**Kick-off: follow-me cart for building sites**

We are designing an electric cart for building sites: an open box on wheels that follows a worker, or is driven by hand. Our client is a young company that will rent it to contractors. It wants ten carts with crews this season, then 50 a year. After the first trials it will add and move fittings itself, with hand tools.

What the crews need:
- Carry 100 kg and at least 250 litres. A 25 kg bag must go in without being lifted above 600 mm.
- Follow at 2 to 6 m, at 1.3 m/s or more on the level.
- Work a mixed shift of 8 hours on one charge. The client's electrics are 24 V, with 1,000 W of rated drive power in all.
- Climb, descend and stand on 10 degree ramps with the full load.
- Cross 15 mm door sills from rest and 25 mm hose covers on the move.
- Pass a clear doorway of 900 mm, fit a hoist 1,350 mm deep, and turn round in a corridor 1,600 mm wide.
- Weigh no more than 130 kg empty. One person must be able to push it when the battery is flat.
- Work in rain and dust.

It moves among people, so ISO 3691-4 applies: it must stop for a person in its way, and anyone nearby must be able to stop it.

Factory cost should stay below €9,000 a cart, bought parts included. A small metal fabrication shop will build it. The shop can make drilling and welding jigs, but there is no money for moulds, dies or casting patterns. Two fitters do all the assembly.

**Design reasoning**

**Ramps and sills set the running gear**

I first allow 100 kg for the empty cart, but adding up the parts gives about 115 kg. I calculate with 115, so 215 kg loaded. On 10 degrees the slope pulls with 215 × 9.81 × sin 10° = 366 N, and rolling adds about 40 N. With two driven wheels of 155 mm radius, each needs 32 N·m.

The corridor decides the steering. A steered axle needs another motor and cannot pivot on the spot. I drive the two rear wheels separately and let two casters follow at the front. The cart then turns about its rear axle: the console's corner sweeps 977 mm and the rear corner about 422 mm, 1,399 mm together.

For the drive I weigh a reducer of our own against a bought wheelchair gear motor. The cost aim settles it: the bought unit brings brake, encoder and hand release in one sealed housing. It is rated 500 W, so two make the 1,000 W. Its torque is 1.66 N·m × 32 × 0.72 = 38 N·m against the 32 needed. At 90 rpm the 310 mm tyre runs at 1.46 m/s. The 2 N·m brake holds 64 N·m at the wheel. With the load in a rear corner a wheel carries up to about 1,450 N, 91 mm outside the motor's nose. That is 132 N·m on a 25 mm shaft, or 86 MPa. The supplier must still confirm the shaft's fatigue strength at its step to 20 mm, and the bearings inside.

Rigid casters could lift a driven wheel off rough ground, so each caster has its own sprung arm. The arm's pivot lies 239 mm behind the caster's axle and 27 mm below it. At a 30 mm step the push on a 200 mm wheel then has a lever of 0.70 × 239 + 0.714 × 27 = 187 mm, which lifts the arm. With the pivot 20 mm above the axle it would be 153 mm. A 6 mm wire spring of about 37 N/mm, preloaded by 10 mm, stands on a bolted foot. A damper guides it, and a rubber buffer ends the 25 mm of wheel travel.

I estimate 1.8 kN on a caster at a 30 mm step taken at 0.8 m/s, and up to 200 N·m at the fork's crown. The 17 mm stem sees 200,000 / 482 = 415 MPa, so it is 42CrMo4. Its two 6003 bearings sit 105 mm apart and take up to 2.9 kN by estimate, against a static rating of 3.25 kN. Forks, the arms' tubes and the spring feet's plates are S355.

**A narrow chassis under a wide box**

The chassis is welded from 30 × 30 × 2 steel tube. It is 470 mm wide over the tubes, 13 mm clear of each tyre. It carries the battery between the axles and a sealed electronics tray on top. Four posts lift the load body above the tray.

I could weld the load body's base in steel as well. The client wants to move fittings with hand tools, though, so the base is 30 × 60 slotted aluminium profile with slot nuts. The floor is 3 mm 5052. In steel, floor and hatch would add 10.7 kg and leave only about 4 kg of the mass limit. A hatch over the tray lies flush on the bearers and on four folded joists, which also carry the floor's cut edge.

The box is 30 × 30 × 1.5 steel tube with 1 mm folded panels, 700 × 1,000 mm outside. Inside, 640 × 939 × 542 mm gives 0.33 m³.

**Bags go in at the tail**

The load floor lies at 453 mm, so the rear wall becomes a tailgate that opens level. Its sheet then lies at 492 mm, and the stiffening rib's top at 507. Two torque hinges of 12 N·m hold the gate's own 20 N·m at any angle. Two cords carry the shelf, rated for 50 kg.

A load on the shelf's edge can tip the empty cart: 115 × 233 / 785 = 34 kg, and a little less because the open gate has moved back. So a leg hangs in the gate's frame, stays plumb as the gate opens, and ends 15 mm above the ground. On ramps, a roller on the tail of each motor plate catches the cart if it rears.

**Seeing people, and stopping**

A bumper alone would have to stop the cart within its own few millimetres of travel. From 1.46 m/s the cart needs 0.2 × 1.46 + 1.46² / (2 × 0.7) = 1.8 m, so a safety laser scanner under the bumper watches 2 m ahead. A switching edge backs it up. Scanner, edge and two stop buttons feed a safety relay, which drops two contactors in series and the brakes' supply. The field and top speed shrink as the nose dips. An ultra-wideband receiver rated for 1 to 7 m finds the worker's handset. The handset's remote control also drives the cart forward by hand, with the scanner live. At the console's stick the driver stands in the field, so it is muted there, and the relay lets the cart only back away from the driver or turn on the spot.

The console has a joystick, key switch and rockers. Someone will lean on it: 200 N at its front edge, 190 mm out, pulls 240 N on screws 160 mm higher than the lower bolts. Straps on the front wall's outer face take that to the top rail.

**Fifty a year from a fabrication shop**

Tube and profile are sawn and drilled in jigs. Plate and sheet are laser cut and folded, and hubs, stems and sleeves are turned. Thin tubes get welded sleeves where a bolt passes, so that it cannot squeeze them. The console's two ends are hollow shapes with towers, left and right. Moulds for 50 pairs a year are ruled out, so they are sintered in PA12 and painted.

Console leads run down a channel on the front wall, under the base and into M12 sockets on the tray. No lead crosses a moving joint. The fitters wire tray and console on the bench. They fit tray, drives, caster arms, posts and bumper to the chassis, and lower the load body onto the posts. Four M8 screws hold it from inside, through the lashing rings. Console and gate follow, and the battery slides in last from the right. Isolator, breakers and charge socket stay reachable with the load on.

**Check against the memo**

- *Payload:* 100 kg spread over the floor is met: 1.7 kPa bends the front bay, 350 mm clear, with 0.75 × 0.0017 × 350² / 3² = 17 MPa. All 1,000 N on one 60 mm patch is to be tested: there a plate formula gives about 180 MPa, above the 160 MPa that 5052-H32 is sure to bear, so the bay first needs a joist or a thicker sheet.
- *Volume and bag height:* met, 0.33 m³, and 507 mm between the cords' lugs; these and the latch straps stand up at the open gate's sides.
- *Speed:* met by the motor's rating, 1.46 m/s. Following at 2 to 6 m is to be tested; close behind the worker a field of 2 m would slow the cart, so up to 1.3 m/s it is set to 1.7 m: the stop takes 0.2 × 1.3 + 1.3² / (2 × 0.7) = 1.5 m.
- *24 V and 1,000 W:* met, with two motors of 500 W on a 25.6 V battery.
- *Eight hours:* to be tested. The pack's 1,024 Wh allow 128 W on average. Level driving takes about 160 W and standing about 30 W, so the wheels may turn for some three quarters of the shift, and for less once caster brakes and a second scanner draw on the pack.
- *Climbing 10 degrees:* met by calculation with the load lashed midway between the four rings, 32 of 38 N·m. A load at the very back can rear the cart onto its rollers, so the climb is still open there: the floor needs a stop that keeps the load forward, at a place to be worked out.
- *Descending and standing on 10 degrees:* missed for a load placed anywhere. Only the rear tyres brake. With the load lashed midway between the four rings they need a friction of about 0.4; with it well ahead of the floor's middle, nose down, they need more than 0.6 and may slide. The caster wheels too need spring-applied brakes, worked through bored swivel stems because a lead would wind up there, and with a hand release so that the cart can still be pushed: with all four braked, standing takes a friction of only tan 10° = 0.18. How softly they must bite, so that a load at the front doesn't pitch the cart over its nose, has to be worked out, and their leads will cross the arms' pivots. The model that follows has none of the changes that this list still asks for, and these brakes, the tail's stop button and scanner and the fields beside the console hold up its release.
- *Sills:* to be tested. At 15 mm the casters need about 0.62 × 760 = 470 N with the load between the rings, and the motors give 490 N at rated torque. The driven wheels need more: without the tyre's give, 675 × 0.067 = 45 N·m each, above the rated 38 but within the 70 that the drive gives briefly. The arms are sized for 30 mm on the move; crossing 25 mm hose covers is to be tested too.
- *Doorway:* the cart itself fits, 826 mm even with both casters swung outward, and about 725 mm with them straight. Going through it nose first, following or by remote control, is missed, because the scanner's field is 900 mm wide too. At creeping speed the field must shrink further, here and for the corridor's turn; by how much has to be worked out and tested.
- *Hoist:* the cart itself fits, 1,206 mm with the gate shut; backing in with a live scanner at the tail is to be tested.
- *Corridor:* the cart itself fits, with 1,399 mm. Room for a driver at the console is to be tested, and following or by remote control the scanner may stop the turn.
- *Mass:* about 115 kg by estimate, to be weighed.
- *Pushing:* red levers lift the brakes; the force is to be tested.
- *Moving fittings with hand tools:* met on the base's slots; the welded box has none. The client must still say whether fittings will go there, because the box would then need rivet nuts or a slotted rail.
- *Rain and dust:* to be tested. Motors and controls are sealed, and the safety edge and the tower light are bought to IP65, but the USB chargers, the battery and its plug have no stated rating, and need types that have one, or covers.
- *ISO 3691-4:* missed at the tail and, in turns at the stick, at the console's corners; else to be assessed. The console stands 36 mm ahead of the bumper's edge, so a wall meets the console first. Only the scanner prevents it, which is why the cart may not go forward with the field muted. A turn on the spot at the stick still swings the console's corner at up to 0.18 / 0.592 × 0.977 = 0.30 m/s with no field watched, so only the driver can stop it for a person beside it. There the scanner needs a field at each side that leaves the driver's place free; its shape has to be worked out and tested. Both stop buttons are at the front, out of reach from behind, and in reverse no field is watched; the speed is only held to 0.3 m/s. The tail needs a stop button and a scanner of its own, live in reverse, whose field at creeping speed must fit the doorway and the 144 mm that the hoist leaves. The button's place and guard have to be worked out, because on the end rail it would stand out 75 mm and meet a wall first, and so have the inputs for both, because the relay's twelve ways are taken.
- *Cost:* not costed. Bought drives, stock sections and printed console ends serve it; the caster brakes and the second scanner add to it.
- *Tooling and labour:* tooling met, jigs only. Whether two fitters can build ten carts this season, and then 50 a year, is to be tested.

One nuisance remains: the gate's leg can knock against the sheet on rough ground, if only with its rubber foot. It gets no clip, because a clip left shut would keep the leg from dropping under the shelf.

design.py (build123d, millimetres) builds the pieces and their assembly, and ends with product, the parts list, where each made piece names the folder of its shop programs. Its other words: bodies: what moves as one, the first standing still; joins: how the copies of a body hold; joints: a tree, each at 0 in the pose drawn; stops: copies that meet at the end of a range; loops: pins that close a linkage; followers: pushed along until they touch; rolls: how it runs on the floor; springs: their two ends; cables: drawn only; order: each copy with the way it comes from, and how far; show: about six seconds of the product at work; along: threaded on before the wire is fixed; prop: only held or worked on; slings: cloth or cord fast to two bodies; carries: the load of its use; yearly: how many are made in a year; spec: the ratings, loads, sizes and flows of such a product; drives: what moves each axis; tools: tool points with their payload; tolerances: datums, sizes and fits that matter, by piece. Part 1 of 5:

FILE: design.py
"""Follow-me site cart: an open box on two driven wheels and two sprung casters.

The box's front face is y = 0 and forward is -y, so +x is the cart's left side.
"""

import math
from collections import defaultdict
from contextlib import contextmanager
from functools import cache, partial

from build123d import *


X, Y, Z = Vector(1, 0, 0), Vector(0, 1, 0), Vector(0, 0, 1)
SIDES = {"left": 1, "right": -1}
UP = (Align.CENTER, Align.CENTER, Align.MIN)
DOWN = (Align.CENTER, Align.CENTER, Align.MAX)
PLATE = 5  # lugs and brackets
CLEAR = {3: 3.4, 4: 4.5, 5: 5.5, 6: 6.6, 8: 9}  # clearance holes, ISO 273
CLINCH_HOLE = {3: 4.2, 4: 5.4}
CRUSH_HOLE = {6: 10, 8: 14}  # for the sleeve round a bolt that passes through a tube
LEAD_IN, TIGHT, SLIP = 0.5, 0.01, 0.02  # chamfer; k5 and g6 on a shaft, twice TIGHT is N7 in a housing
EDGE_BREAK = 0.3  # ground on the open edges of sheets too large to tumble; such a piece is raw until then
KEYS = {6: (3.5, 2.8)}  # DIN 6885: width, then depth in shaft and hub
BEARINGS = {"608": (8, 22, 7), "6003": (17, 35, 10)}

# Base frame: 30-series profile, slot 8
CELL = 30
SLOT_W, SLOT_LIP, SLOT_ROOM, SLOT_DEPTH, CORE_D, CORE_TAP = 8.2, 2.1, 16.5, 9, 6.8, 22
BASE_Z = 390
BASE_TOP = BASE_Z + 2 * CELL
SLOT_Z = (BASE_Z + CELL / 2, BASE_TOP - CELL / 2)
BEARER_Y = (395, 655, 910)
CORNER_R = 24
ACCESS_D = 6
ANGLE_T, ANGLE_LEG, ANGLE_W, ANGLE_HOLE = 3, 40, 26, 25
PLATE_W, PLATE_H, PLATE_T, PLATE_IN = 60, 90, 3, 62
FLOOR_T, FLOOR_IN, HATCH_SCREW_X, DRAIN_D, DRAIN_AT = 3, 2, 160, 8, (290, 90)
HATCH_W, HATCH_R, HATCH_GAP, HATCH_Y, FINGER_D, FINGER_Y = 440, 30, 0.5, (BEARER_Y[0] + 5, BEARER_Y[2] - 5), 25, 860
JOIST_T, JOIST_H, JOIST_W, JOIST_HOLE, JOIST_RELIEF, JOIST_LAP = 2, 55, 30, 20, 5, 12  # under the hatch's long seams
TONGUE_L, TONGUE_H, TONGUE_NOTCH = 4, SLOT_W - 0.4, (10, 17)  # at each end of a joist
JOIST_X = HATCH_W / 2 - JOIST_LAP
LASHING_T = 3  # a ring under each post's screw
LEADS = {  # from the front of the cart to the tray: x under the base, diameter, poles of the M12 plug
    "radio": (-75, 4, 5), "console stop": (-45, 4, 8), "edge": (-15, 4, 3), "scanner": (15, 5, 12), "harness": (45, 7, 17), "station": (75, 4, 4)}
LANE_DROP, SADDLE_SCREW_X = 8, 100

# Box
BOX_W, BOX_L, RIM_Z = 700, 1000, 995
BOX_Z = BASE_TOP + FLOOR_T
TUBE, TUBE_R, BOX_WALL, CAP_T = 30, 3, 1.5, 2
EDGE_X = BOX_W / 2 - TUBE / 2
SIDE_L, END_L = BOX_L - 2 * TUBE, BOX_W - 2 * TUBE
PANEL_H = RIM_Z - BOX_Z - 2 * TUBE
PANEL_T, PANEL_R, BAND_H, BAND_SLOPE, BAND_IN, VALLEY_IN = 1, 2, 170, 65, 4, 19
PLATE_BOLT_Z = SLOT_Z[1] + CELL

# Tailgate and its latches
GATE_W, GATE_Z = END_L - 6, BOX_Z + 3
GATE_H, GATE_RAIL_L = RIM_Z - GATE_Z, GATE_W - 2 * CAP_T
GATE_OPEN = 90  # a level shelf
RIB_DEPTH, RIB_L = 15, 500
PROP_D, PROP_WALL, PROP_TAIL, PROP_PIN_L, PROP_LUG_T, PROP_HOLE = 20, 2, 10, 30, 4, 8.2  # a leg that hangs in the gate's frame
PROP_DROP, PROP_CLEAR, PROP_SWING = 15, 15, 109.3  # its pin under the top rail, its foot over the floor, its swing up to that rail
FERRULE_H, FERRULE_SOLE, FERRULE_BORE = 35, 8, 19.4
PROP_AT = Vector(0, BOX_L - TUBE / 2, RIM_Z - TUBE - PROP_DROP)
HINGE_X, HINGE_W, HINGE_T, HINGE_OUT, HINGE_HOLE, KNUCKLE_R = 220, 80, 5, 8, 18, 8
HINGE_Z = SLOT_Z[1] + HINGE_HOLE
PROP_L = HINGE_Z + HINGE_OUT + TUBE / 2 - PROP_CLEAR
LATCH_Y, LATCH_D, LATCH_LIFT, STRAP_T, STRAP_W, STRAP_SLOT = 850, 8, 52, 5, 26, (11, 9.5)
LATCH_GRIP, LATCH_TIP, LATCH_HOLE, BALL_D, BALL_OUT = STRAP_T + TUBE + 0.5, 8.5, 8.2, 3, 0.65  # the pin's sprung ball lies under the rail
STAY_D, STAY_BEND, STAY_Y, STAY_Z, STAY_LUG_W = 6, 6, 950, 800, 20
STAY_LUG_X = (GATE_W / 2 - TUBE + TUBE_R, END_L / 2 + TUBE_R)  # on the gate's stile and on the post
stay_eye = Vector(0, STAY_Y - BOX_L - HINGE_OUT, STAY_Z - HINGE_Z)
STAY_L = (stay_eye - stay_eye.rotate(Axis.X, -GATE_OPEN) + X * (STAY_LUG_X[1] - STAY_LUG_X[0] - PLATE)).length  # between the lugs, taut
RING_R, RING_WIRE, RING_Z = 11.6, 1.8, 8.6
LINK_WIRE, LINK_PITCH, LINK_W, LINKS_DOWN, LINKS_UP = 2, 11.8, 8, 11, 9  # DIN 5685-A 2 x 12
CHAIN_TURN = 60
ANCHOR_Y = LATCH_Y + 2 * LINK_PITCH * math.sin(math.radians(CHAIN_TURN))
CHAIN_TOP = RIM_Z + STRAP_T + RING_Z + RING_WIRE / 2 + 0.1
ANCHOR_Z = CHAIN_TOP - (LINKS_DOWN - LINKS_UP) * LINK_PITCH - 1.7
RIVET_NUT_D = 3  # thread
RIVET_NUT_BODY = 4.9  # body diameter
RIVET_NUT_HEAD = 8  # head diameter
RIVET_NUT_HT = 0.8  # head thickness
RIVET_NUT_L = 9  # whole length before setting
RIVET_NUT_TL = 3.7  # threaded length, at the far end
RIVET_NUT_NECK = 3.7  # bore of the thin-walled neck
RIVET_NUT_HOLE = 5
ANCHOR_OFF = 2 * RING_R - TUBE / 2 - LINK_WIRE / 2

# Console
CONSOLE_W, CONSOLE_D, CONSOLE_Z, CONSOLE_T = 410, 190, 753, 1.5
DECK_Z, DECK_TILT, CHIN_Z, HEEL_D = 905, 7, 838, 35
CONSOLE_BENDS = (4, 20, 4)
CHEEK_W, CHEEK_T, CHEEK_LIP, CHEEK_R, CHEEK_GAP = 8, 3, 12, 4, 0.2
TOWER_W, TOWER_D, TOWER_Z, TOWER_R = 110, 115, 982, (45, 30)
TOWER_AT = (150, -60)
NOTCH_X, NOTCH_Y = 104, -82
SIDE_SCREW = (-31, 936)
SERVICE_PORTS, PORT_CUT = [(-75, 832), (-42, 832)], (20, 8)
BACK_BOLT_X, BACK_BOLT_Z, BACK_SCREW_Z, BACK_TAB_X, BACK_TAB_Y = 150, 785, 945, 90, -16
RADIO_AT, RADIO_SIZE, STRIP_AT, STRIP_SIZE, STRIP_WAYS = (-125, -75), (90, 44, 20), (0, -75), (100, 18, 16), 9  # inside the shell's slope
STICK_V, POD_V, POD_L, POD_W, POD_H, POD_CUT, POD_SCREW, STICK_TILT = 55, 98, 172, 72, 7, (54, 138), 78, 15
POD_SEAT, WELL_DRAIN_D, SEAL_W = 3, 8, 10
ANTENNA_AT, ANTENNA_SIZE, PATCH_PITCH, ANTENNA_PAD = (-157.5, 950), (46, 24, 1.6), 23, (30, 20, 2)  # half a wave between the patches
KEY_AT, KEY_D = (-107, 32), 19
HORN_AT, HORN_D = (-172, 26), 12
ROCKERS_AT, ROCKER_CUT = [(116 + 25 * k, 33) for k in range(3)], (19.2, 13)
STOP_HOLE, STOP_HEAD, STOP_RISE, STOP_SUNK = 22.3, 40, 39, 26  # 22 mm panel device, IEC 60947-5
LIGHT_D, POLE_D, POLE_H, LIGHT_BASE_H, LENS_H, LIGHT_CAP_H = 50, 18, 102, 70, 40, 8
LIGHT_SEAT_T, LIGHT_STUD = 8, 18
LIGHT_COLUMN_Z = POLE_H + LIGHT_BASE_H + 3 * LENS_H - 4
CHANNEL_W, CHANNEL_D, CHANNEL_Z, CHANNEL_EXIT_Z, CHANNEL_EXIT_D = 30, 20, 400, 450, 14
CHANNEL_SLOT = 8
FOOT_W, FOOT_H = 50, 50
FOOT_HOLES = [(s * CELL / 2, t * CELL / 2) for s in (1, -1) for t in (1, -1)]
STATION_X, STATION_SIZE, STATION_D, STATION_EAR, GLAND_Z, GLAND_L = 125, 50, 47, 45, 24, 22
STATION_LID, STATION_SCREWS = 11, 38

# Chassis: welded 30 x 30 x 2 tube
FRAME_WALL, MOTOR_PLATE_T = 2, 8
FRAME_X, FRAME_TOP_Z, FRAME_LOW_Z = 220, 265, 120
FRAME_TOP = FRAME_TOP_Z + TUBE / 2
FRAME_FRONT = BEARER_Y[0] - TUBE / 2
FRAME_REAR = BEARER_Y[2] - CELL / 2 - PLATE
FRAME_IN = FRAME_X - TUBE / 2
AXLE_CROSS_Y, LOW_END_Y = 690, 725
PRONG_W, PRONG_L, PRONG_PLAY = 8, 24, 0.1  # of the lugs that straddle a cross tube
POST_PLATE_H, POST_PLATE_HOLES, REAR_POST_Z = 90, (15, 75), 220
POST_PLATES = [(FRAME_FRONT + TUBE, FRAME_TOP), (FRAME_REAR, REAR_POST_Z)]
BATTERY_SIZE, BATTERY_Y, BATTERY_T, BATTERY_LIP, KEEPER_BOLTS = (400, 180, 105), 510, 2, 20, (-60, 60)
LEDGE, KEEPER_W, FOAM_T, FOAM_SQUEEZED = 12, 150, 3.5, 2.5
PLUG_AT, PLUG_SIZE, PLUG_NOSE, POLE_PITCH = (58, 65), (24, 36, 26), (14, 28, 18), 16  # on the pack's right end
ROLLER_AT, ROLLER_D, ROLLER_W, ROLLER_HUB, ROLLER_HOLE, TAIL = (220, -80), 60, 33, 41.5, 8.3, 16  # behind and under the axle; it lands at a tilt of 12 degrees

# Drive wheels
AXLE_Y, TYRE_D, TYRE_W, WHEEL_X, TREAD_GROOVES = 765, 310, 96, 296, 20
AXLE_Z = TYRE_D / 2
RIM_D, RIM_FLANGE_D, RIM_W, RIM_T, WHEEL_PCD = 152, 168, 76, 2, 70
RIM_PCD, VALVE_D, VALVE_Z, VALVE_AT = 112, 8, 20, 45
CASE_X = FRAME_IN - MOTOR_PLATE_T
DISC_Z = WHEEL_X - CASE_X - RIM_T

# Gear motor, a wheelchair drive; z runs outboard from the motor plate, y up from the axle
CASE_R, CASE_HALF, CASE_TOP, CASE_DEPTH, COVER_T, FLUTE_D = 53, 45, 118, 66, 16, 7
NOSE_D, NOSE_H, MOUNT_PITCH, MOUNT_DEPTH = 60, 8, 52, 14
WORM_Y, WORM_Z = 93.5, -46
polar = lambda r, degrees: (r * math.cos(math.radians(degrees)), r * math.sin(math.radians(degrees)))
both_sides = lambda points: [(s * x, y) for x, y in points for s in (1, -1)]
FLUTES = both_sides([polar(CASE_R, a) for a in range(-78, 19, 24)] + [(CASE_HALF, 52)])
COVER_SCREWS = both_sides([polar(CASE_R - 5, -66), (38, 33), (20, 112)])
NECK_D, NECK_L, MOTOR_D, MOTOR_END, HOOD_END, OUTLET_H = 48, 14, 88, 150, 190, 10  # along the motor, from the case
MOTOR_LEAD_Z, HOOD_LEAD_Z = 125, 170
LEVER_L, LEVER_W, LEVER_T, LEVER_SWING, PEG_D, PEG_R = 80, 10, 8, 50, 6, 30
# Turned shapes: (diameter, from, to)
SHAFT_BORE = [(32, -24, -12), (25, -12, NOSE_H)]
OUTPUT_SHAFT = [(32 - 3 * SLIP, -24 + SLIP, -12 - SLIP), (25 - 3 * SLIP, -12 - SLIP, 55), (20 - SLIP, 55, 100), (16, 100, 127)]
OUTPUT_KEY = (6, 32, 78)  # width, length, middle
HUB = [(36, 55, DISC_Z - 10), (90, DISC_Z - 10, DISC_Z), (35.9, DISC_Z, 102)]

# Casters and their arms
SWIVEL_X, SWIVEL_Y, TRAIL, CASTER_D, CASTER_W, CASTER_HUB = 265, 223, 48, 200, 48, 56
CROWN_Z, FORK_W, FORK_L, FORK_T, FORK_TIP_R, FORK_BEND_R = 245, 90, 54, 6, 13, 14
FORK_SHOULDER = polar(23, 30)
HEAD_RISE, HEAD_L, HEAD_D = 6, 115, 40
HEAD_Z = CROWN_Z + HEAD_RISE
STEM = [(16, -32, 0), (38, 0, HEAD_RISE - 1), (22, HEAD_RISE - 1, HEAD_RISE), (17 - SLIP, HEAD_RISE, HEAD_L + 5), (12, HEAD_L + 5, HEAD_L + 25)]
ARM_WALL, ARM_CAP_T, STEM_SPACER_D, STEM_SPACER_BORE, VENT_D = 2.5, 3, 22, 18, 4
# The arms' pivots lie below the casters' axles, so that the push of a step lifts the arm
ARM_Z, BEAM_SKEW, ARM_SKEW, PIVOT_Y, PIVOT_Z, ARM_SWING = 305, 15, 10, 510, 73, 6
SLEEVE_D, SLEEVE_L, PIVOT_L, ARM_TAIL = 22, 77.5, 90, 22
LEG_X, LEG_Z, LEG_TOP, LEG_BOLTS = 35, PIVOT_Z - TUBE / 2, ARM_Z + 20, (113, 143)
BEAM_RUN = SWIVEL_X - LEG_X - TUBE / 2
LEG_Y = SWIVEL_Y + BEAM_RUN * math.tan(math.radians(BEAM_SKEW))
LEG_REAR = LEG_Y + TUBE / 2
PIVOT_X = LEG_X + (PIVOT_Y - LEG_REAR) * math.tan(math.radians(ARM_SKEW))
FOOT_T, FOOT_Z, FOOT_BAR = 8, 60, 28
FOOT_NECK, FOOT_LAND, NECK_INNER_R, NECK_OUTER_R = 21, 6, 10, 12
FITTED_D, FITTED_SHANK, FITTED_L = 9, 35.5, 50  # DIN 609 M8: a k6 shank in H7 holes, reamed through leg and foot together
STRUT_X, STRUT_Y, EYE_Z, STRUT_L, EYE_D = 100, 320, 75, 190, 18
EYE_W, EYE_PIN, EYE_BORE, EYE_PIN_L, PISTON_D, PISTON_H, PISTON_DROP = 12.7, 8, 10, 25, 18, 10, 70
SPRING_D, SPRING_WIRE, SPRING_L, SPRING_FREE, SPRING_COILS, SEAT_Z = 40, 6, 118, 128, 9, 22
BARREL_D, BARREL_L, COLLAR_H, LUG_GAP = 24, 120, 10, EYE_PIN_L - 2 * PLATE
BUFFER_D, BUFFER_L, BUFFER_Z = 22, 35, SEAT_Z + 4
BUFFER_MEETS = math.degrees(math.asin((STRUT_L - BARREL_L - BUFFER_Z - BUFFER_L) / (PIVOT_Y - STRUT_Y)))
eye_swung = Vector(0, STRUT_Y - PIVOT_Y, EYE_Z - PIVOT_Z).rotate(Axis.X, -ARM_SWING) + Vector(0, PIVOT_Y, PIVOT_Z)
strut_swung = Vector(0, STRUT_Y, EYE_Z + STRUT_L) - eye_swung
STRUT_SWING = strut_swung.get_angle(Z)

# Bumper: one weldment of the chassis' tube
BUMPER_Z, CARRIER_Y, CARRIER_L, HANGER_Y = 170, -115, 498, 260
ARM_END_T, HANGER_SCREW = 8, 28
COVER_SIZE, COVER_SHEET, COVER_Y, COVER_SCREW_X, GUSSET_T, GUSSET_TIP, GUSSET_BASE = (510, 80), 2, -92, 232, 3, 5, 115
EDGE_BEND_X, EDGE_WING, EDGE_SWEEP, EDGE_R, EDGE_SIZE, EDGE_Z = 275, 75, 35, 60, (12, 20), 168
STRIP_T, STRIP_H, RAIL_SIZE, RAIL_BACK, RAIL_WALL, RAIL_MOUTH, RAIL_SCREWS, WING_SCREW = 6, 22, (6, 16), 2, 1.2, 11, (-210, -70, 70, 210), 55
# The scanner hangs beside the arm, under the gusset
SCANNER_Y, SCANNER_SIZE, SCANNER_HEAD, SCANNER_SCREWS, SCANNER_SCREW_DROP, SCANNER_TAP = -40, (80, 80, 40), (62, 40), (-20, 20), 12, 14
TAB_Y, TAB_Z, TAB_SIZE, TAB_T, TAB_SCREW_Z = 210, 158, (30, 40), 2, 149
P_CLIP_D, P_CLIP_W, P_CLIP_T, P_CLIP_BEND, P_CLIP_HOLE, P_CLIP_HX, P_CLIP_END = 5, 10, 1.2, 1, 4.4, 10.5, 15.5  # behind the tab
P_CLIP_GRIP = 2 * P_CLIP_T + 0.2

# Electronics tray
TRAY_W, TRAY_L, TRAY_H, TRAY_T, TRAY_Y, TRAY_LIP, END_LIP = 480, 250, 70, 1.5, 650, 18, 12
LID_STOP_H, LID_STOP_D = 4, 7.1  # the standoffs stop the lid where the foam is squeezed
TRAY_BOLTS = both_sides([(FRAME_X, -35), (FRAME_X, 105)])
LID_SCREWS = both_sides([(x, t * (TRAY_L / 2 + 10)) for x in (65, 195) for t in (1, -1)])
BOARD_SIZE, BOARD_T, BOARD_AT, BOARD_HOLE_IN, STANDOFF_H = (130, 90), 1.6, (0, -65), 5, 8
BOARD_HOLES = both_sides([(BOARD_SIZE[0] / 2 - BOARD_HOLE_IN, t * (BOARD_SIZE[1] / 2 - BOARD_HOLE_IN)) for t in (1, -1)])
BOARD_PLUGS = {"supply": (-54, 24), "converter": (-54, -22), "console": (40, -29), "right brake": (-25, 37), "left brake": (25, 37), "controller": (0, 37),
               "relay": (54, 24), "computer": (54, 2)}
MODULES = {  # name: middles, size, terminals; the terminals face the tray's middle
    "Motor controller": ([(8, 75)], (120, 80, 30), 10),
    "Main fuse": ([(-145, -50)], (70, 24, 48), 6),
    "Contactor": ([(-172, 75), (-102, 75)], (40, 44, 48), 3),
    "Converter": ([(-145, -100)], (56, 40, 20), 2),
    "Follow computer": ([(145, -75)], (90, 80, 30), 5),
    "Safety relay": ([(138, 100)], (110, 40, 36), 12),
    "Tilt sensor": ([(170, -5)], (40, 30, 20), 1),
}
EAR, EAR_T, SOCKET_DEPTH = 7, 2, 4
ENTRY_HOLE, ENTRY_Z, PAIR, GROMMET_BORE = 16.2, 45, 2.5, 12  # glands and sockets M16 x 1.5; two leads in one gland lie PAIR off its axis
MOTOR_GLAND_X, MOTOR_SOCKET_X, MOTOR_POLES, FLOOR_GLANDS = 56, 20, 8, [(-120, -5), (-80, -5)]
SOCKET_FACE, SOCKET_TAIL, LEAD_PLUG_L = 10, 12, 48  # M12 connectors, IEC 61076-2-101
PANEL_Z, BUSH_D = TRAY_T + 24, 12  # the tray's right end is the service panel
CHARGE_Y, BREAKERS, BREAKER_SIZE, ISOLATOR_Y, ISOLATOR_SIZE = -103, {"Charge breaker": -78, "Control breaker": -54}, (15, 30, 30), 10, (50, 19, 45)
BONDED_SEAL_ID = 6.7  # inside of the rubber lip
BONDED_SEAL_OD = 11  # outside
BONDED_SEAL_T = 1  # thickness of the steel ring
BONDED_SEAL_WEB = 8.25  # inside of the steel ring
BONDED_SEAL_LIP = 0.15  # the lip stands out by this on each side, free


# ---------------------------------------------------------------- Helpers


def on(origin, z=Z, x=None):
    """The place whose z axis points along z."""
    return Plane(origin, x_dir=x, z_dir=z).location


def lying(origin, along):
    """The place of a bar that runs along a level line, with its y axis up."""
    return on(origin, along, Z.cross(along))


def bent_line(points, radii):
    """Lines through these points, with an arc of the next radius in each corner."""
    start = points[0]
    with BuildLine(mode=Mode.PRIVATE) as line:
        for before, corner, after, r in zip(points, points[1:], points[2:], radii):
            into, onward = (corner - before).normalized(), (after - corner).normalized()
            reach = r * math.tan(math.radians(into.get_angle(onward)) / 2)
            Line(start, corner - into * reach)
            start = corner + onward * reach
            TangentArc(corner - into * reach, start, tangent=into)
        Line(start, points[-1])
    return line.edges()


def folded(path, t, radii, plane=Plane.XY):
    """Section of a bent sheet that lies to the left of path, with these inside radii."""
    points = [Vector(p) for p in path]
    lefts = [Z.cross((b - a).normalized()) for a, b in zip(points, points[1:])]
    turns_left = [a.cross(b).Z > 0 for a, b in zip(lefts, lefts[1:])]
    mitres = [lefts[0], *((a + b) / (1 + a.dot(b)) for a, b in zip(lefts, lefts[1:])), lefts[-1]]
    other = [p + m * t for p, m in zip(points, mitres)]
    with BuildSketch(plane) as section:
        with BuildLine():
            add(bent_line(points, [r + t * left for r, left in zip(radii, turns_left)]))
            add(bent_line(other, [r + t * (not left) for r, left in zip(radii, turns_left)]))
            Line(points[0], other[0])
            Line(points[-1], other[-1])
        make_face()
    return section.sketch


def rim(sheet, point):
    """The outline of that side of a flat or bent sheet on which the point lies."""
    side, edges = [min(sheet.faces(), key=lambda face: face.distance_to(point))], []
    for face in side:
        for edge in face.outer_wire().edges():
            beside = next(other for other in sheet.faces() if other != face and edge in other.edges())
            if beside.normal_at(edge @ 0.5).dot(face.normal_at(edge @ 0.5)) < 0.99:
                edges.append(edge)
            elif beside not in side:
                side.append(beside)
    return edges


def stepped(steps, bore=False):
    """(radius, z) outline of steps (diameter, from, to, chamfer if larger), with a lead-in on each outer corner and a ramp onto each seat."""
    points, sign = [], -1 if bore else 1
    for k, (d, z0, z1, *chamfer) in enumerate(steps):
        lead = chamfer[0] if chamfer else LEAD_IN
        for z, inward, neighbour in ((z0, 1, k - 1), (z1, -1, k + 1)):
            rise = sign * (d - steps[neighbour][0]) if 0 <= neighbour < len(steps) else d
            if rise > 3 * LEAD_IN:
                points += [(d / 2 - sign * lead, z), (d / 2, z + inward * lead)][::inward]
            else:
                points += [(d / 2, z + inward * LEAD_IN * (-0.1 < rise < 0))]
    return list(dict.fromkeys((round(r, 4), round(z, 4)) for r, z in points))


def turned(steps, bores=None):
    """Half section of a turned piece, ready to revolve about z."""
    inside = stepped(bores, bore=True)[::-1] if bores else [(0, steps[-1][2]), (0, steps[0][1])]
    return half_section(stepped(steps) + inside)


def half_section(points):
    with BuildSketch(Plane.XZ) as section:
        with BuildLine():
            Polyline(points, close=True)
        make_face()
    return section.sketch


def through(d, steps):
    """One bore along the whole of these steps."""
    return [(d, steps[0][1], steps[-1][2])]


def tube_section(wall, w=TUBE, h=TUBE):
    with BuildSketch() as section:
        RectangleRounded(w, h, TUBE_R)
        RectangleRounded(w - 2 * wall, h - 2 * wall, TUBE_R - wall, mode=Mode.SUBTRACT)
    return section.sketch


@cache
def slotted_section(cells):
    """Profile 30 x 30 or 30 x 60, slot 8."""
    shoulder = SLOT_LIP + 2.5
    half = [(SLOT_W / 2, 1), (SLOT_W / 2, -SLOT_LIP), (SLOT_ROOM / 2, -SLOT_LIP), (SLOT_ROOM / 2, -shoulder), (SLOT_ROOM / 2 - SLOT_DEPTH + shoulder, -SLOT_DEPTH)]
    slot = [(-x, y) for x, y in half] + half[::-1]
    cores = [(k - (cells - 1) / 2) * CELL for k in range(cells)]
    with BuildSketch() as section:
        RectangleRounded(CELL, cells * CELL, 2)
        mouths = [Location((s * CELL / 2, y), -s * 90) for y in cores for s in (1, -1)]
        with Locations(*mouths, Location((0, cells * CELL / 2), 0), Location((0, -cells * CELL / 2), 180)):
            Polygon(*slot, align=None, mode=Mode.SUBTRACT)
        with Locations(*[(0, y) for y in cores]):
            Circle(CORE_D / 2, mode=Mode.SUBTRACT)
        if cells == 2:
            quarter = [(12.5, 4.5), (9, 4.5), (4, 9.5)]
            right = [(x, -y) for x, y in quarter[::-1]] + quarter
            Polygon(*right, *[(-x, -y) for x, y in right], align=None, mode=Mode.SUBTRACT)
    return section.sketch


def sawn(section, length, across=(), upright=(), tapped=()):
    """A length of stock along z. across: (z, y, d) holes along x; upright: (z, d) holes along y; tapped: (y, end) M8 cores."""
    with BuildPart() as bar:
        extrude(section, amount=length, dir=Z)
        for z, y, d in across:
            with Locations(on((0, y, z), X)):
                Cylinder(d / 2, 3 * CELL, mode=Mode.SUBTRACT)
        for z, d in upright:
            with Locations(on((0, 0, z), Y)):
                Cylinder(d / 2, 3 * CELL, mode=Mode.SUBTRACT)
        for y, end in tapped:
            with Locations((0, y, end * length)):
                Cylinder(4, 2 * CORE_TAP, mode=Mode.SUBTRACT)
    return bar.part


def plate(w, h, r, t, holes=()):
    """A flat rectangle about the origin with holes (x, y, d)."""
    with BuildPart() as piece:
        with BuildSketch():
            RectangleRounded(w, h, r)
            for x, y, d in holes:
                with Locations((x, y)):
                    Circle(d / 2, mode=Mode.SUBTRACT)
        extrude(amount=t)
    return piece.part


def sleeve(outer, bore, length):
    with BuildPart() as piece:
        Cylinder(outer / 2, length, align=UP)
        Cylinder(bore / 2, length, align=UP, mode=Mode.SUBTRACT)
    return piece.part


def lug(reach, w, hole, t=PLATE):
    """A round-ended lug whose eye is at the origin and whose root is at x = -reach."""
    with BuildPart() as piece:
        with BuildSketch():
            Circle(w / 2)
            Rectangle(reach, w, align=(Align.MAX, Align.CENTER))
            Circle(hole / 2, mode=Mode.SUBTRACT)
        extrude(amount=t)
    return piece.part


def seat_d(size):
    """The N7 bore for a bearing's outer ring."""
    return BEARINGS[size][1] - 2 * TIGHT


def key_seat(d, width, length, middle):
    """Outline of a DIN 6885 keyway, P9 wide, on its floor, on the +x side of a shaft."""
    with BuildSketch(Plane((d / 2 - KEYS[width][0], 0, middle), x_dir=Z, z_dir=X)) as seat:
        SlotOverall(length - 2 * TIGHT, width - 2 * TIGHT)
    return seat.sketch


def hub_keyway(d, width):
    with BuildSketch() as way:
        Rectangle(d / 2 + KEYS[width][1], width, align=(Align.MIN, Align.CENTER))
    return way.sketch


# ---------------------------------------------------------------- Chassis


def make_top_side_tube():
    bolts = [(TRAY_Y + y - FRAME_FRONT, CRUSH_HOLE[6]) for x, y in TRAY_BOLTS if x > 0]
    return sawn(tube_section(FRAME_WALL), FRAME_REAR - FRAME_FRONT, upright=bolts)


def make_low_side_tube():
    bolts = [(BATTERY_Y + y - FRAME_FRONT, CRUSH_HOLE[6]) for y in KEEPER_BOLTS]
    return sawn(tube_section(FRAME_WALL), LOW_END_Y - FRAME_FRONT, upright=bolts)


def make_cross_tube():
    return sawn(tube_section(FRAME_WALL), 2 * FRAME_IN)


def make_corner_upright():
    return sawn(tube_section(FRAME_WALL), FRAME_TOP_Z - FRAME_LOW_Z - TUBE)


def make_centre_upright():
    return sawn(tube_section(FRAME_WALL), FRAME_TOP_Z - FRAME_LOW_Z - TUBE, upright=[(BUMPER_Z - FRAME_LOW_Z - TUBE / 2, CRUSH_HOLE[8])])


def crush_sleeve(d, length):
    """Welded through both walls of a tube and dressed flush, so that its bolt cannot squeeze them."""
    return sleeve(CRUSH_HOLE[d] - 0.1, CLEAR[d], length)


def make_crush_sleeve():
    return crush_sleeve(6, TUBE)


def make_bumper_sleeve():
    return crush_sleeve(8, TUBE)


def make_motor_plate():
    """About the axle, x rearward. Its tail carries the roller that catches the cart if it rears on a ramp."""
    front, waist, rear = AXLE_CROSS_Y + TUBE / 2 - AXLE_Y, -40, 58
    low, high = FRAME_LOW_Z - AXLE_Z, FRAME_TOP_Z - AXLE_Z
    edge, tip = TUBE / 2 - TUBE_R, [(ROLLER_AT[0] + TAIL, ROLLER_AT[1] + s * TAIL) for s in (-1, 1)]
    with BuildPart() as piece:
        with BuildSketch() as outline:
            Polygon((front, low - edge), (20, low - edge), *tip, (rear, low + 2 * edge), (rear, high + edge), (front, high + edge), (front, high - 20),
                    (waist, high - 40), (waist, low + 30), (front, low + edge), align=None)
            fillet(outline.vertices().filter_by(lambda v: v.X > front + 1), 8)
            Circle(NOSE_D / 2 + 0.2, mode=Mode.SUBTRACT)
            with GridLocations(MOUNT_PITCH, MOUNT_PITCH, 2, 2):
                Circle(CLEAR[6] / 2, mode=Mode.SUBTRACT)
            with Locations(ROLLER_AT):
                Circle(ROLLER_HOLE / 2, mode=Mode.SUBTRACT)
        extrude(amount=MOTOR_PLATE_T)
    return piece.part


def make_post_shelf():
    """A rear post stands on it, so that its slot nuts carry no weight."""
    return plate(TUBE - 2, PLATE + CELL, 1, PLATE)


def make_post_plate():
    return plate(TUBE - 2, POST_PLATE_H, 1, PLATE, [(0, z - POST_PLATE_H / 2, CLEAR[6]) for z in POST_PLATE_HOLES])


def forked_lug(reach, w, hole):
    """A lug whose prongs straddle a cross tube at x = -reach, so that it does not dent the thin wall that it stands on."""
    inner, tip = TUBE / 2 + PRONG_PLAY, -reach - PRONG_L
    half = [(0, w / 2), (-reach, inner + PRONG_W), (tip, inner + PRONG_W), (tip, inner), (-reach, inner)]
    with BuildPart() as piece:
        with BuildSketch() as outline:
            Polygon(*half, *[(x, -y) for x, y in half[::-1]], align=None)
            fillet(outline.vertices().group_by(Axis.X)[0], 2)
            Circle(w / 2)
            Circle(hole / 2, mode=Mode.SUBTRACT)
        extrude(amount=PLATE)
    return piece.part


def make_pivot_lug():
    return forked_lug(FRAME_LOW_Z - TUBE / 2 - PIVOT_Z, TUBE - 2, 12.2)


def make_strut_lug():
    return forked_lug(FRAME_FRONT - STRUT_Y, TUBE - 2 * TUBE_R, EYE_PIN)


def make_battery_tray():
    half = BATTERY_SIZE[1] / 2 + 2 * BATTERY_T + 1
    with BuildPart() as tray:
        path = [(-half, BATTERY_LIP), (-half, 0), (half, 0), (half, BATTERY_LIP)]
        extrude(folded(path, BATTERY_T, [BATTERY_T] * 2, Plane.YZ), amount=FRAME_X + 12, both=True)
        with Locations(*[(s * FRAME_X, y) for s in (1, -1) for y in KEEPER_BOLTS]):
            Hole(CLEAR[6] / 2)
    return tray.part


def ledge_hook(gap):
    """Its web, at x = 0, bears on the end of the pack's ledge, and its lip lies so far over it."""
    bolt, lip = FRAME_X - BATTERY_SIZE[0] / 2, LEDGE + gap
    with BuildPart() as hook:
        extrude(folded([(2 - LEDGE, lip), (0, lip), (0, 0), (bolt + 12, 0)], BATTERY_T, [BATTERY_T] * 2, Plane.XZ), amount=KEEPER_W / 2, both=True)
        with Locations(*[(bolt, y) for y in KEEPER_BOLTS]):
            Hole(CLEAR[6] / 2)
    return hook.part


def make_battery_stop():
    """The pack's left ledge slides under it freely."""
    return ledge_hook(0.5)


def make_battery_keeper():
    """Clamps the right ledge through its pad; with it off, the pack slides out under its own weight alone."""
    return ledge_hook(FOAM_SQUEEZED)


def make_battery_pad():
    return plate(LEDGE - 4, KEEPER_W - 10, 2, FOAM_T)


def make_front_post():
    return sawn(slotted_section(1), BASE_Z - FRAME_TOP, tapped=[(0, 1)])


def make_rear_post():
    return sawn(slotted_section(1), BASE_Z - REAR_POST_Z, tapped=[(0, 1)])


# ---------------------------------------------------------------- Drive wheel


def make_wheel_hub():
    with BuildPart() as hub:
        revolve(turned(HUB, through(20, HUB)), Axis.Z)
        extrude(hub_keyway(20, 6), amount=HUB[-1][2], mode=Mode.SUBTRACT)
        with PolarLocations(WHEEL_PCD / 2, 4, 45):
            Cylinder(4, DISC_Z, align=UP, mode=Mode.SUBTRACT)
    return hub.part


# ---------------------------------------------------------------- Caster arms and casters

BEAM_REACH = BEAM_RUN / math.cos(math.radians(BEAM_SKEW))
ARM_REACH = (PIVOT_Y - LEG_REAR) / math.cos(math.radians(ARM_SKEW))
SLEEVE_WAY = X.rotate(Axis.Y, -ARM_SKEW)
SLEEVE = [(SLEEVE_D - 0.1, 0, SLEEVE_L)]
SEAT_W = BEARINGS["6003"][2]
HEAD_BORES = [(seat_d("6003"), 0, SEAT_W), (32, SEAT_W, HEAD_L - SEAT_W), (seat_d("6003"), HEAD_L - SEAT_W, HEAD_L)]


def mitred(length, skew, hole_d, hole_place):
    """Arm stock along z, mitred at the origin, with one hole. Turned over, it serves the other side."""
    with BuildPart() as bar:
        extrude(Pos(0, 0, -TUBE) * tube_section(ARM_WALL), amount=length + TUBE, dir=Z)
        split(bisect_by=Plane((0, 0, 0), z_dir=Z.rotate(Axis.Y, -skew)), keep=Keep.TOP)
        with Locations(hole_place):
            Cylinder(hole_d / 2, 2 * TUBE, mode=Mode.SUBTRACT)
    return bar.part


def make_arm_tube():
    """From the foot of the drop leg back under the chassis to the pivot."""
    return mitred(ARM_REACH + ARM_TAIL, ARM_SKEW, SLEEVE_D, on(Z * ARM_REACH, SLEEVE_WAY))


def make_arm_beam():
    """From the top of the drop leg out to the swivel head, to which it is coped."""
    return mitred(BEAM_REACH - TUBE / 2, BEAM_SKEW, HEAD_D, on(Z * BEAM_REACH, Y))


def make_arm_cap():
    """Keeps the drop leg square where beam and tube twist it."""
    return plate(TUBE, TUBE, TUBE_R, ARM_CAP_T)


def make_drop_leg():
    """The small hole vents leg and beam for welding."""
    return sawn(tube_section(ARM_WALL), LEG_TOP - LEG_Z, across=[(ARM_Z - LEG_Z, 0, VENT_D)], upright=[(z - LEG_Z, CRUSH_HOLE[8]) for z in LEG_BOLTS])


def make_leg_sleeve():
    """A crush sleeve with the bore of a fitted bolt."""
    return sleeve(CRUSH_HOLE[8] - 0.1, FITTED_D, TUBE)


def make_pivot_sleeve():
    with BuildPart() as piece:
        revolve(turned(SLEEVE, through(14, SLEEVE)), Axis.Z)
    return piece.part


def make_swivel_head():
    with BuildPart() as head:
        revolve(turned([(HEAD_D, 0, HEAD_L)], HEAD_BORES), Axis.Z)
    return head.part


def make_spring_foot():
    """x outward from the leg's middle, y up from the floor. It reaches down past the arm tube; two fitted bolts keep the spring from turning it."""
    half, reach, top = TUBE / 2, STRUT_X - LEG_X + 20, LEG_BOLTS[1] + 15
    beside, over, bar = half + FOOT_LAND, PIVOT_Z + half + FOOT_LAND, FOOT_Z + FOOT_BAR
    inner_root, outer_root = (beside, over), (beside + FOOT_NECK, bar)
    corners = [(-half, over), inner_root, (beside, FOOT_Z), (reach, FOOT_Z), (reach, bar), outer_root, (beside + FOOT_NECK, LEG_BOLTS[0]), (half, top), (-half, top)]
    radii = {inner_root: NECK_INNER_R, outer_root: NECK_OUTER_R}
    with BuildPart() as foot:
        with BuildSketch() as outline:
            Polygon(*corners, align=None)
            for corner in corners:
                fillet(outline.vertices().sort_by_distance(corner)[0], radii.get(corner, 6))
            with Locations(*[(0, z) for z in LEG_BOLTS]):
                Circle(FITTED_D / 2, mode=Mode.SUBTRACT)
        extrude(amount=FOOT_T)
    return foot.part


def make_foot_lug():
    return lug(STRUT_Y - LEG_REAR - FOOT_T, TUBE - 2 * TUBE_R, EYE_PIN)


def make_spring():
    """The coil is drawn as its envelope"""
    return sleeve(SPRING_D, SPRING_D - 2 * SPRING_WIRE, SPRING_L)


def make_caster_fork():
    """The crown's top is z = 0, and the axle trails toward +y."""
    drop, shoulder = CASTER_D / 2 - CROWN_Z, -30
    with BuildPart() as fork:
        half = [(FORK_W / 2, 2 * drop), (FORK_W / 2, -FORK_SHOULDER[1]), (FORK_W / 2 - FORK_SHOULDER[0], 0)]
        extrude(folded(half + [(-x, z) for x, z in half[::-1]], FORK_T, [FORK_BEND_R] * 4, Plane.XZ), amount=FORK_W, both=True)
        with BuildSketch(Plane.YZ):
            with BuildLine():
                knee = Polyline((-FORK_L / 2, shoulder), (-FORK_L / 2, 1), (FORK_L / 2, 1), (FORK_L / 2, shoulder))
                tip = CenterArc((TRAIL, drop), FORK_TIP_R, 208, 168)
                Line(knee @ 0, tip @ 0)
                Line(knee @ 1, tip @ 1)
            make_face()
            with Locations((10, -57)):
                SlotOverall(45, 12, rotation=110, mode=Mode.SUBTRACT)
            with Locations((TRAIL, drop)):
                Circle(8.3 / 2, mode=Mode.SUBTRACT)
        extrude(amount=FORK_W, both=True, mode=Mode.INTERSECT)
        Cylinder(STEM[0][0] / 2 + 0.1, FORK_T, align=DOWN, mode=Mode.SUBTRACT)
    return fork.part


def make_caster_stem():
    """Its wide collar spreads the blow of a step over the fork's crown."""
    with BuildPart() as stem:
        revolve(turned(STEM), Axis.Z)
    return stem.part


def make_stem_spacer():
    """Between the swivel's inner rings, so that the stem's nut does not load the balls."""
    return sleeve(STEM_SPACER_D, STEM_SPACER_BORE, HEAD_BORES[1][2] - HEAD_BORES[1][1])


def make_axle_spacer():
    return sleeve(12, 8.2, (FORK_W - 2 * FORK_T - CASTER_HUB) / 2)


def make_axle_tube():
    return sleeve(12, 8.2, CASTER_HUB - 2 * BEARINGS["608"][2])


# ---------------------------------------------------------------- Bumper


def make_bumper_arm():
    front = CARRIER_Y + TUBE / 2
    return sawn(tube_section(FRAME_WALL), FRAME_FRONT - ARM_END_T - front, across=[(SCANNER_Y + y - front, 0, CRUSH_HOLE[6]) for y in SCANNER_SCREWS])


def make_lead_tab():
    """On the arm's left side; the clip of the scanner's lead is screwed to it."""
    return plate(*TAB_SIZE, 3, TAB_T, [(0, TAB_SCREW_Z - TAB_Z, CLEAR[4])])


def make_arm_end():
    """Closes the arm, and takes the screw that draws it against the chassis."""
    return plate(TUBE, TUBE, TUBE_R, ARM_END_T, [(0, 0, 8)])


def make_bumper_carrier():
    """The holes clear the tips of the cover's screws."""
    return sawn(tube_section(FRAME_WALL), CARRIER_L, upright=[(CARRIER_L / 2 + s * COVER_SCREW_X, 5) for s in (1, -1)])


def make_bumper_hanger():
    return sawn(tube_section(FRAME_WALL), BASE_Z - PLATE - BUMPER_Z - TUBE / 2)


def make_hanger_flange():
    return plate(TUBE + 6, 2 * HANGER_SCREW + 20, 4, PLATE, [(0, s * HANGER_SCREW, CLEAR[6]) for s in (1, -1)])


def make_bumper_gusset(raw=False):
    """Braces the carrier against a blow on its end; the windows lie under the cover."""
    front, rear = CARRIER_Y - TUBE / 2 + TUBE_R, COVER_Y + COVER_SIZE[1] / 2
    back = CARRIER_Y + TUBE / 2 - TUBE_R
    half = [(CARRIER_L / 2, front), (CARRIER_L / 2, back), (GUSSET_BASE + 80, back), (GUSSET_BASE, rear), (20, GUSSET_TIP)]
    with BuildPart() as gusset:
        with BuildSketch() as outline:
            Polygon(*half, *[(-x, y) for x, y in half[::-1]], align=None)
            fillet(outline.vertices(), 4)
            with Locations(*both_sides([((GUSSET_BASE + TUBE / 2) / 2, (CARRIER_Y + rear) / 2)])):
                RectangleRounded(GUSSET_BASE - TUBE, rear - CARRIER_Y - 12, 8, mode=Mode.SUBTRACT)
        extrude(amount=GUSSET_T)
        if not raw:
            chamfer(gusset.edges().filter_by(Plane.XY), EDGE_BREAK)
        with Locations(*both_sides([(COVER_SCREW_X, CARRIER_Y)])):
            Hole(1.5)
    return gusset.part


def make_bumper_cover(raw=False):
    with BuildPart() as cover:
        add(plate(*COVER_SIZE, 5, COVER_SHEET, [(s * COVER_SCREW_X, CARRIER_Y - COVER_Y, CLEAR[3]) for s in (1, -1)]))
        if not raw:
            chamfer(rim(cover.part, (0, 0, 0)) + rim(cover.part, Z * COVER_SHEET), EDGE_BREAK)
    return cover.part


def edge_path(ahead, wing=EDGE_WING):
    """The bumper's line in plan, so far ahead of the carrier's face."""
    corner = EDGE_BEND_X + ahead * math.tan(math.radians(EDGE_SWEEP / 2))
    dx, dy = polar(wing + corner - EDGE_BEND_X, EDGE_SWEEP)
    return [(-corner - dx, dy - ahead), (-corner, -ahead), (corner, -ahead), (corner + dx, dy - ahead)]


def rail_seats(ahead):
    """The places of the edge rail's screws, so far ahead of the carrier's face; z points forward."""
    wings = [(Vector(corner), (Vector(tip) - corner).normalized(), s) for tip, corner, s in ((*edge_path(ahead)[:2], -1), (*edge_path(ahead)[:1:-1], 1))]
    past = WING_SCREW + ahead * math.tan(math.radians(EDGE_SWEEP / 2))
    return [lying((x, -ahead, 0), -Y) for x in RAIL_SCREWS] + [lying(corner + along * past, along.cross(Z) * s) for corner, along, s in wings]


def make_edge_strip(raw=False):
    """Each wing bears 500 N at its tip; the edge switches at 150 N at most."""
    with BuildPart() as strip:
        extrude(folded(edge_path(STRIP_T), STRIP_T, [EDGE_R] * 2), amount=STRIP_H / 2, both=True)
        if not raw:
            tips = strip.edges().filter_by(Axis.Z).sort_by(Axis.Y)[-4:]
            chamfer(strip.edges().filter_by(Plane.XY) + tips, EDGE_BREAK)
        with Locations(*rail_seats(STRIP_T)):
            Hole(1.5, STRIP_T)
    return strip.part


# ---------------------------------------------------------------- Base frame


def make_side_rail():
    """The holes pass the key to the bearers' screws."""
    return sawn(slotted_section(2), SIDE_L, across=[(y - CELL, s * CELL / 2, ACCESS_D) for y in BEARER_Y for s in (1, -1)])


def make_end_rail():
    return sawn(slotted_section(2), END_L)

def make_bearer():
    return sawn(slotted_section(2), END_L, across=[(END_L / 2, -CELL / 2, CLEAR[8])], upright=[(END_L / 2 + s * FRAME_X, CLEAR[8]) for s in (1, -1)],
                tapped=[(s * CELL / 2, end) for s in (1, -1) for end in (0, 1)])


def joist(front, rear):
    """Spans from bearer to bearer; hatch and floor both lap onto its flange. x runs outward from its web, and its top is z = 0."""
    t, half = JOIST_T, (rear - front - CELL) / 2
    with BuildPart() as piece:
        extrude(folded([(JOIST_W, 0), (0, 0), (0, -JOIST_H)], t, [t], Plane.XZ), amount=half - JOIST_RELIEF, both=True)
        tabs = [(JOIST_W, half), (0, half), (0, -half), (JOIST_W, -half)]
        extrude(folded(tabs, t, [t] * 2, Plane.XY.offset(-JOIST_H)), amount=JOIST_H - JOIST_RELIEF)
        with Locations(*[(0, s * half, -JOIST_H) for s in (1, -1)]):
            Box(TONGUE_NOTCH[0], 2 * JOIST_RELIEF, TONGUE_NOTCH[1], align=(Align.MIN, Align.CENTER, Align.MIN), mode=Mode.SUBTRACT)
        with Locations((t / 2, 0, SLOT_Z[0] - BASE_TOP)):  # the tongues lie in the bearers' lower slots, and set the flange flush
            Box(t, 2 * (half + TONGUE_L), TONGUE_H)
        reliefs = piece.edges().filter_by(Axis.X).filter_by(lambda e: e.center().X < t and abs(e.center().Y) < half)
        fillet(reliefs, t / 2)
        corners = piece.edges().filter_by(lambda e: abs(e.length - t) < 0.01 and (e.center().X > t or abs(e.center().Y) > half))
        fillet(corners, t)
        with Locations(*[on((JOIST_HOLE, 0, z - BASE_TOP), Y) for z in SLOT_Z]):
            Hole(CLEAR[6] / 2)
    return piece.part


def make_front_joist():
    return joist(*BEARER_Y[:2])


def make_rear_joist():
    return joist(*BEARER_Y[1:])


def make_spine():
    return sawn(slotted_section(1), FRAME_FRONT - CELL, tapped=[(0, 1)])


def make_slot_washer():
    """Spans the bearer's slot, so that the head of the spine's screw does not bear on its lips."""
    return plate(CELL - 4, CELL - 4, 2, PLATE, [(0, 0, CLEAR[8])])


def corner_section():
    """Quarter-round corner profile; it is round toward +x +y."""
    wall = 2.5
    with BuildSketch() as room:
        Rectangle(CELL - 2 * wall, CELL - 2 * wall)
        fillet(room.vertices().sort_by(lambda v: v.X + v.Y)[-1], CORNER_R - wall)
        Circle(6.5, mode=Mode.SUBTRACT)
        Rectangle(2 * CELL, wall, rotation=45, mode=Mode.SUBTRACT)
    with BuildSketch() as section:
        Rectangle(CELL, CELL)
        fillet(section.vertices().sort_by(lambda v: v.X + v.Y)[-1], CORNER_R)
        add(room.sketch, mode=Mode.SUBTRACT)
        Circle(CORE_D / 2, mode=Mode.SUBTRACT)
    return section.sketch


def make_base_corner():
    return sawn(corner_section(), 2 * CELL, tapped=[(0, 1)])


def make_frame_angle():
    with BuildPart() as angle:
        extrude(folded([(0, ANGLE_LEG), (0, 0), (ANGLE_LEG, 0)], ANGLE_T, [ANGLE_T]), amount=ANGLE_W / 2, both=True)
        with Locations(on((ANGLE_HOLE, 0, 0), Y), on((0, ANGLE_HOLE, 0), X)):
            Cylinder(CLEAR[6] / 2, 3 * ANGLE_T, mode=Mode.SUBTRACT)
    return angle.part


PLATE_HOLES = [(s * CELL / 2, k * CELL) for k in (-1, 0, 1) for s in (1, -1)]


def make_joining_plate():
    return plate(PLATE_W, PLATE_H, 4, PLATE_T, [(x, y, CLEAR[6]) for x, y in PLATE_HOLES])


POSTS_AT = [(s * FRAME_X, y) for y in (BEARER_Y[0], BEARER_Y[2]) for s in (1, -1)]
CORNERS_AT = [(EDGE_X, BOX_L - CELL / 2), (-EDGE_X, BOX_L - CELL / 2), (-EDGE_X, CELL / 2), (EDGE_X, CELL / 2)]
HATCH_SCREWS = both_sides([(HATCH_SCREW_X, BEARER_Y[1])])


HATCH_MIDDLE, HATCH_L = sum(HATCH_Y) / 2, HATCH_Y[1] - HATCH_Y[0]


def make_floor():
    drains = both_sides([DRAIN_AT, (DRAIN_AT[0], BEARER_Y[2] - DRAIN_AT[1])])
    holes = [(p, CLEAR[8]) for p in POSTS_AT + CORNERS_AT] + [(p, DRAIN_D) for p in drains]
    with BuildPart() as floor:
        add(plate(BOX_W - 2 * FLOOR_IN, BOX_L - 2 * FLOOR_IN, CORNER_R - FLOOR_IN, FLOOR_T, [(x, y - BOX_L / 2, d) for (x, y), d in holes]))
        with BuildSketch():
            with Locations((0, HATCH_MIDDLE - BOX_L / 2)):
                RectangleRounded(HATCH_W, HATCH_L, HATCH_R)
        extrude(amount=FLOOR_T, mode=Mode.SUBTRACT)
    return floor.part


def make_floor_hatch():
    """Lies flush on the three bearers and the four joists, and is lifted by its finger hole; the tray's plugs and lid are reached through it."""
    holes = [(x, y, CLEAR[6]) for x, y in HATCH_SCREWS] + [(0, FINGER_Y, FINGER_D)]
    return plate(HATCH_W - 2 * HATCH_GAP, HATCH_L - 2 * HATCH_GAP, HATCH_R, FLOOR_T, [(x, y - HATCH_MIDDLE, d) for x, y, d in holes])


def make_cable_saddle():
    """Hangs from z = 0 and grips each lead in a notch, under the front bearer."""
    with BuildPart() as saddle:
        add(Pos(0, 0, -PLATE) * plate(2 * SADDLE_SCREW_X + 20, 20, 4, PLATE, [(x, y, CLEAR[6]) for x, y in both_sides([(SADDLE_SCREW_X, 0)])]))
        Box(2 * SADDLE_SCREW_X - 24, 20, 2 * LANE_DROP, align=DOWN)
        for x, d, _ in LEADS.values():
            with BuildSketch(Plane.XZ):
                with Locations((x, 0)):
                    SlotCenterToCenter(2 * LANE_DROP, d - 0.2, rotation=90)
            extrude(amount=10, both=True, mode=Mode.SUBTRACT)
    return saddle.part


# ---------------------------------------------------------------- Box and tailgate


def make_box_post():
    return sawn(tube_section(BOX_WALL), RIM_Z - BOX_Z - CAP_T)


def make_tube_cap():
    return plate(TUBE, TUBE, TUBE_R, CAP_T)


def bottom_rail(length):
    first = PLATE_IN - TUBE
    bolts = [middle + s * CELL / 2 for middle in (first, length - first) for s in (1, -1)]
    return sawn(tube_section(BOX_WALL), length, across=[(z, PLATE_BOLT_Z - BOX_Z - TUBE / 2, CRUSH_HOLE[6]) for z in bolts])


def make_bottom_side_rail():
    return bottom_rail(SIDE_L)


def make_bottom_front_rail():
    return bottom_rail(END_L)


def make_top_side_rail():
    """The rivet nut's hole passes both walls, so that one rail serves either side."""
    return sawn(tube_section(BOX_WALL), SIDE_L, across=[(ANCHOR_Y - TUBE, ANCHOR_Z - RIM_Z + TUBE / 2, RIVET_NUT_HOLE)], upright=[(LATCH_Y - TUBE, LATCH_HOLE)])


def make_top_front_rail():
    return sawn(tube_section(BOX_WALL), END_L)


def wall_panel(length, holes=()):
    """x along the wall, y inward from the frame's face, z up from the bottom rail."""
    band = [PANEL_H / 2 + s * BAND_H / 2 for s in (1, -1)]
    path = [(VALLEY_IN, PANEL_H), (VALLEY_IN, band[0] + BAND_SLOPE), (BAND_IN, band[0]), (BAND_IN, band[1]), (VALLEY_IN, band[1] - BAND_SLOPE), (VALLEY_IN, 0)]
    with BuildPart() as panel:
        extrude(folded(path, PANEL_T, [PANEL_R] * 4, Plane.YZ), amount=length / 2, both=True)
        for x, z in holes:
            with Locations(on((x, 0, z - BOX_Z - TUBE), Y)):
                Cylinder(CLEAR[6] / 2, 2 * TUBE, mode=Mode.SUBTRACT)
    return panel.part


BACK_BOLTS, BACK_SCREWS = both_sides([(BACK_BOLT_X, BACK_BOLT_Z)]), both_sides([(BACK_BOLT_X, BACK_SCREW_Z)])
HINGE_BOLTS = both_sides([(HINGE_X + s * CELL / 2, HINGE_Z + HINGE_HOLE) for s in (1, -1)])


def make_side_panel():
    return wall_panel(SIDE_L)


def make_front_panel():
    return wall_panel(END_L, BACK_BOLTS)


def make_gate_stile():
    return sawn(tube_section(BOX_WALL), GATE_H - 2 * TUBE)


def make_gate_top_rail():
    return sawn(tube_section(BOX_WALL), GATE_RAIL_L)


def make_gate_bottom_rail():
    return sawn(tube_section(BOX_WALL), GATE_RAIL_L, across=[(GATE_RAIL_L / 2 + x, 0, CRUSH_HOLE[6]) for x, z in HINGE_BOLTS])


def make_gate_sheet(raw=False):
    """The notches let the stays' lugs through to the stiles."""
    middle = GATE_Z + GATE_H / 2
    with BuildPart() as sheet:
        add(plate(GATE_W - 4, GATE_H - 4, 2, PANEL_T, [(x, z - middle, CLEAR[6]) for x, z in HINGE_BOLTS]))
        with BuildSketch():
            with Locations(*both_sides([(GATE_W / 2, STAY_Z - middle)])):
                RectangleRounded(2 * TUBE + 2, STAY_LUG_W + 12, 3)
        extrude(amount=PANEL_T, mode=Mode.SUBTRACT)
        if not raw:  # the other side lies on the frame
            chamfer(rim(sheet.part, Z * PANEL_T), EDGE_BREAK)
    return sheet.part


def make_gate_rib():
    return sawn(tube_section(BOX_WALL, TUBE, RIB_DEPTH), RIB_L)


def make_rib_cap():
    return plate(TUBE, RIB_DEPTH, TUBE_R, CAP_T)


def make_latch_strap():
    """The latch hole is at the origin; the strap runs back over the side rail and in over the gate."""
    back, w = BOX_L - TUBE_R - LATCH_Y, STRAP_W / 2
    with BuildPart() as strap:
        with BuildSketch() as outline:
            Polygon((w, -14), (w, back), (-70, back), (-70, back - STRAP_W), (-w, back - STRAP_W), (-w, -14), align=None)
            fillet(outline.vertices(), 6)
            SlotOverall(*STRAP_SLOT, rotation=90, mode=Mode.SUBTRACT)
        extrude(amount=STRAP_T)
    return strap.part


def make_post_lug():
    return lug(BOX_L - TUBE - STAY_Y, STAY_LUG_W, STAY_D + 1)


def make_gate_lug():
    return make_post_lug()


def make_prop_lug():
    return lug(PROP_DROP, PROP_D, PROP_HOLE, PROP_LUG_T)


def make_gate_prop():
    """z runs down from its top. It stays plumb as the gate opens, and stands under the shelf before a load there can tip the cart."""
    with BuildSketch() as section:
        Circle(PROP_D / 2)
        Circle(PROP_D / 2 - PROP_WALL, mode=Mode.SUBTRACT)
    return sawn(section.sketch, PROP_TAIL + PROP_L - FERRULE_SOLE, across=[(PROP_TAIL, 0, PROP_HOLE)])


# ---------------------------------------------------------------- Console

DECK = Plane((0, -CONSOLE_D, DECK_Z), x_dir=X, z_dir=Z.rotate(Axis.X, DECK_TILT))
DECK_REAR_Z = DECK_Z + CONSOLE_D * math.tan(math.radians(DECK_TILT))
CONSOLE_PATH = [(0, DECK_REAR_Z), (-CONSOLE_D, DECK_Z), (-CONSOLE_D, CHIN_Z), (-HEEL_D, CONSOLE_Z), (0, CONSOLE_Z)]
SHELL_X = CONSOLE_W / 2 - CHEEK_W
POD_SCREWS = [(0, POD_V + s * POD_SCREW) for s in (1, -1)]
BACK_IN = CONSOLE_T + CHEEK_GAP
SLOPE = Plane((0, -HEEL_D, CONSOLE_Z), x_dir=X, z_dir=(0, CHIN_Z - CONSOLE_Z, CONSOLE_D - HEEL_D)).offset(CONSOLE_T)  # its inside; y runs down
SLOPE_STUDS = [(x + s * (size[0] / 2 + EAR), y) for (x, y), size in ((RADIO_AT, RADIO_SIZE), (STRIP_AT, STRIP_SIZE)) for s in (1, -1)]
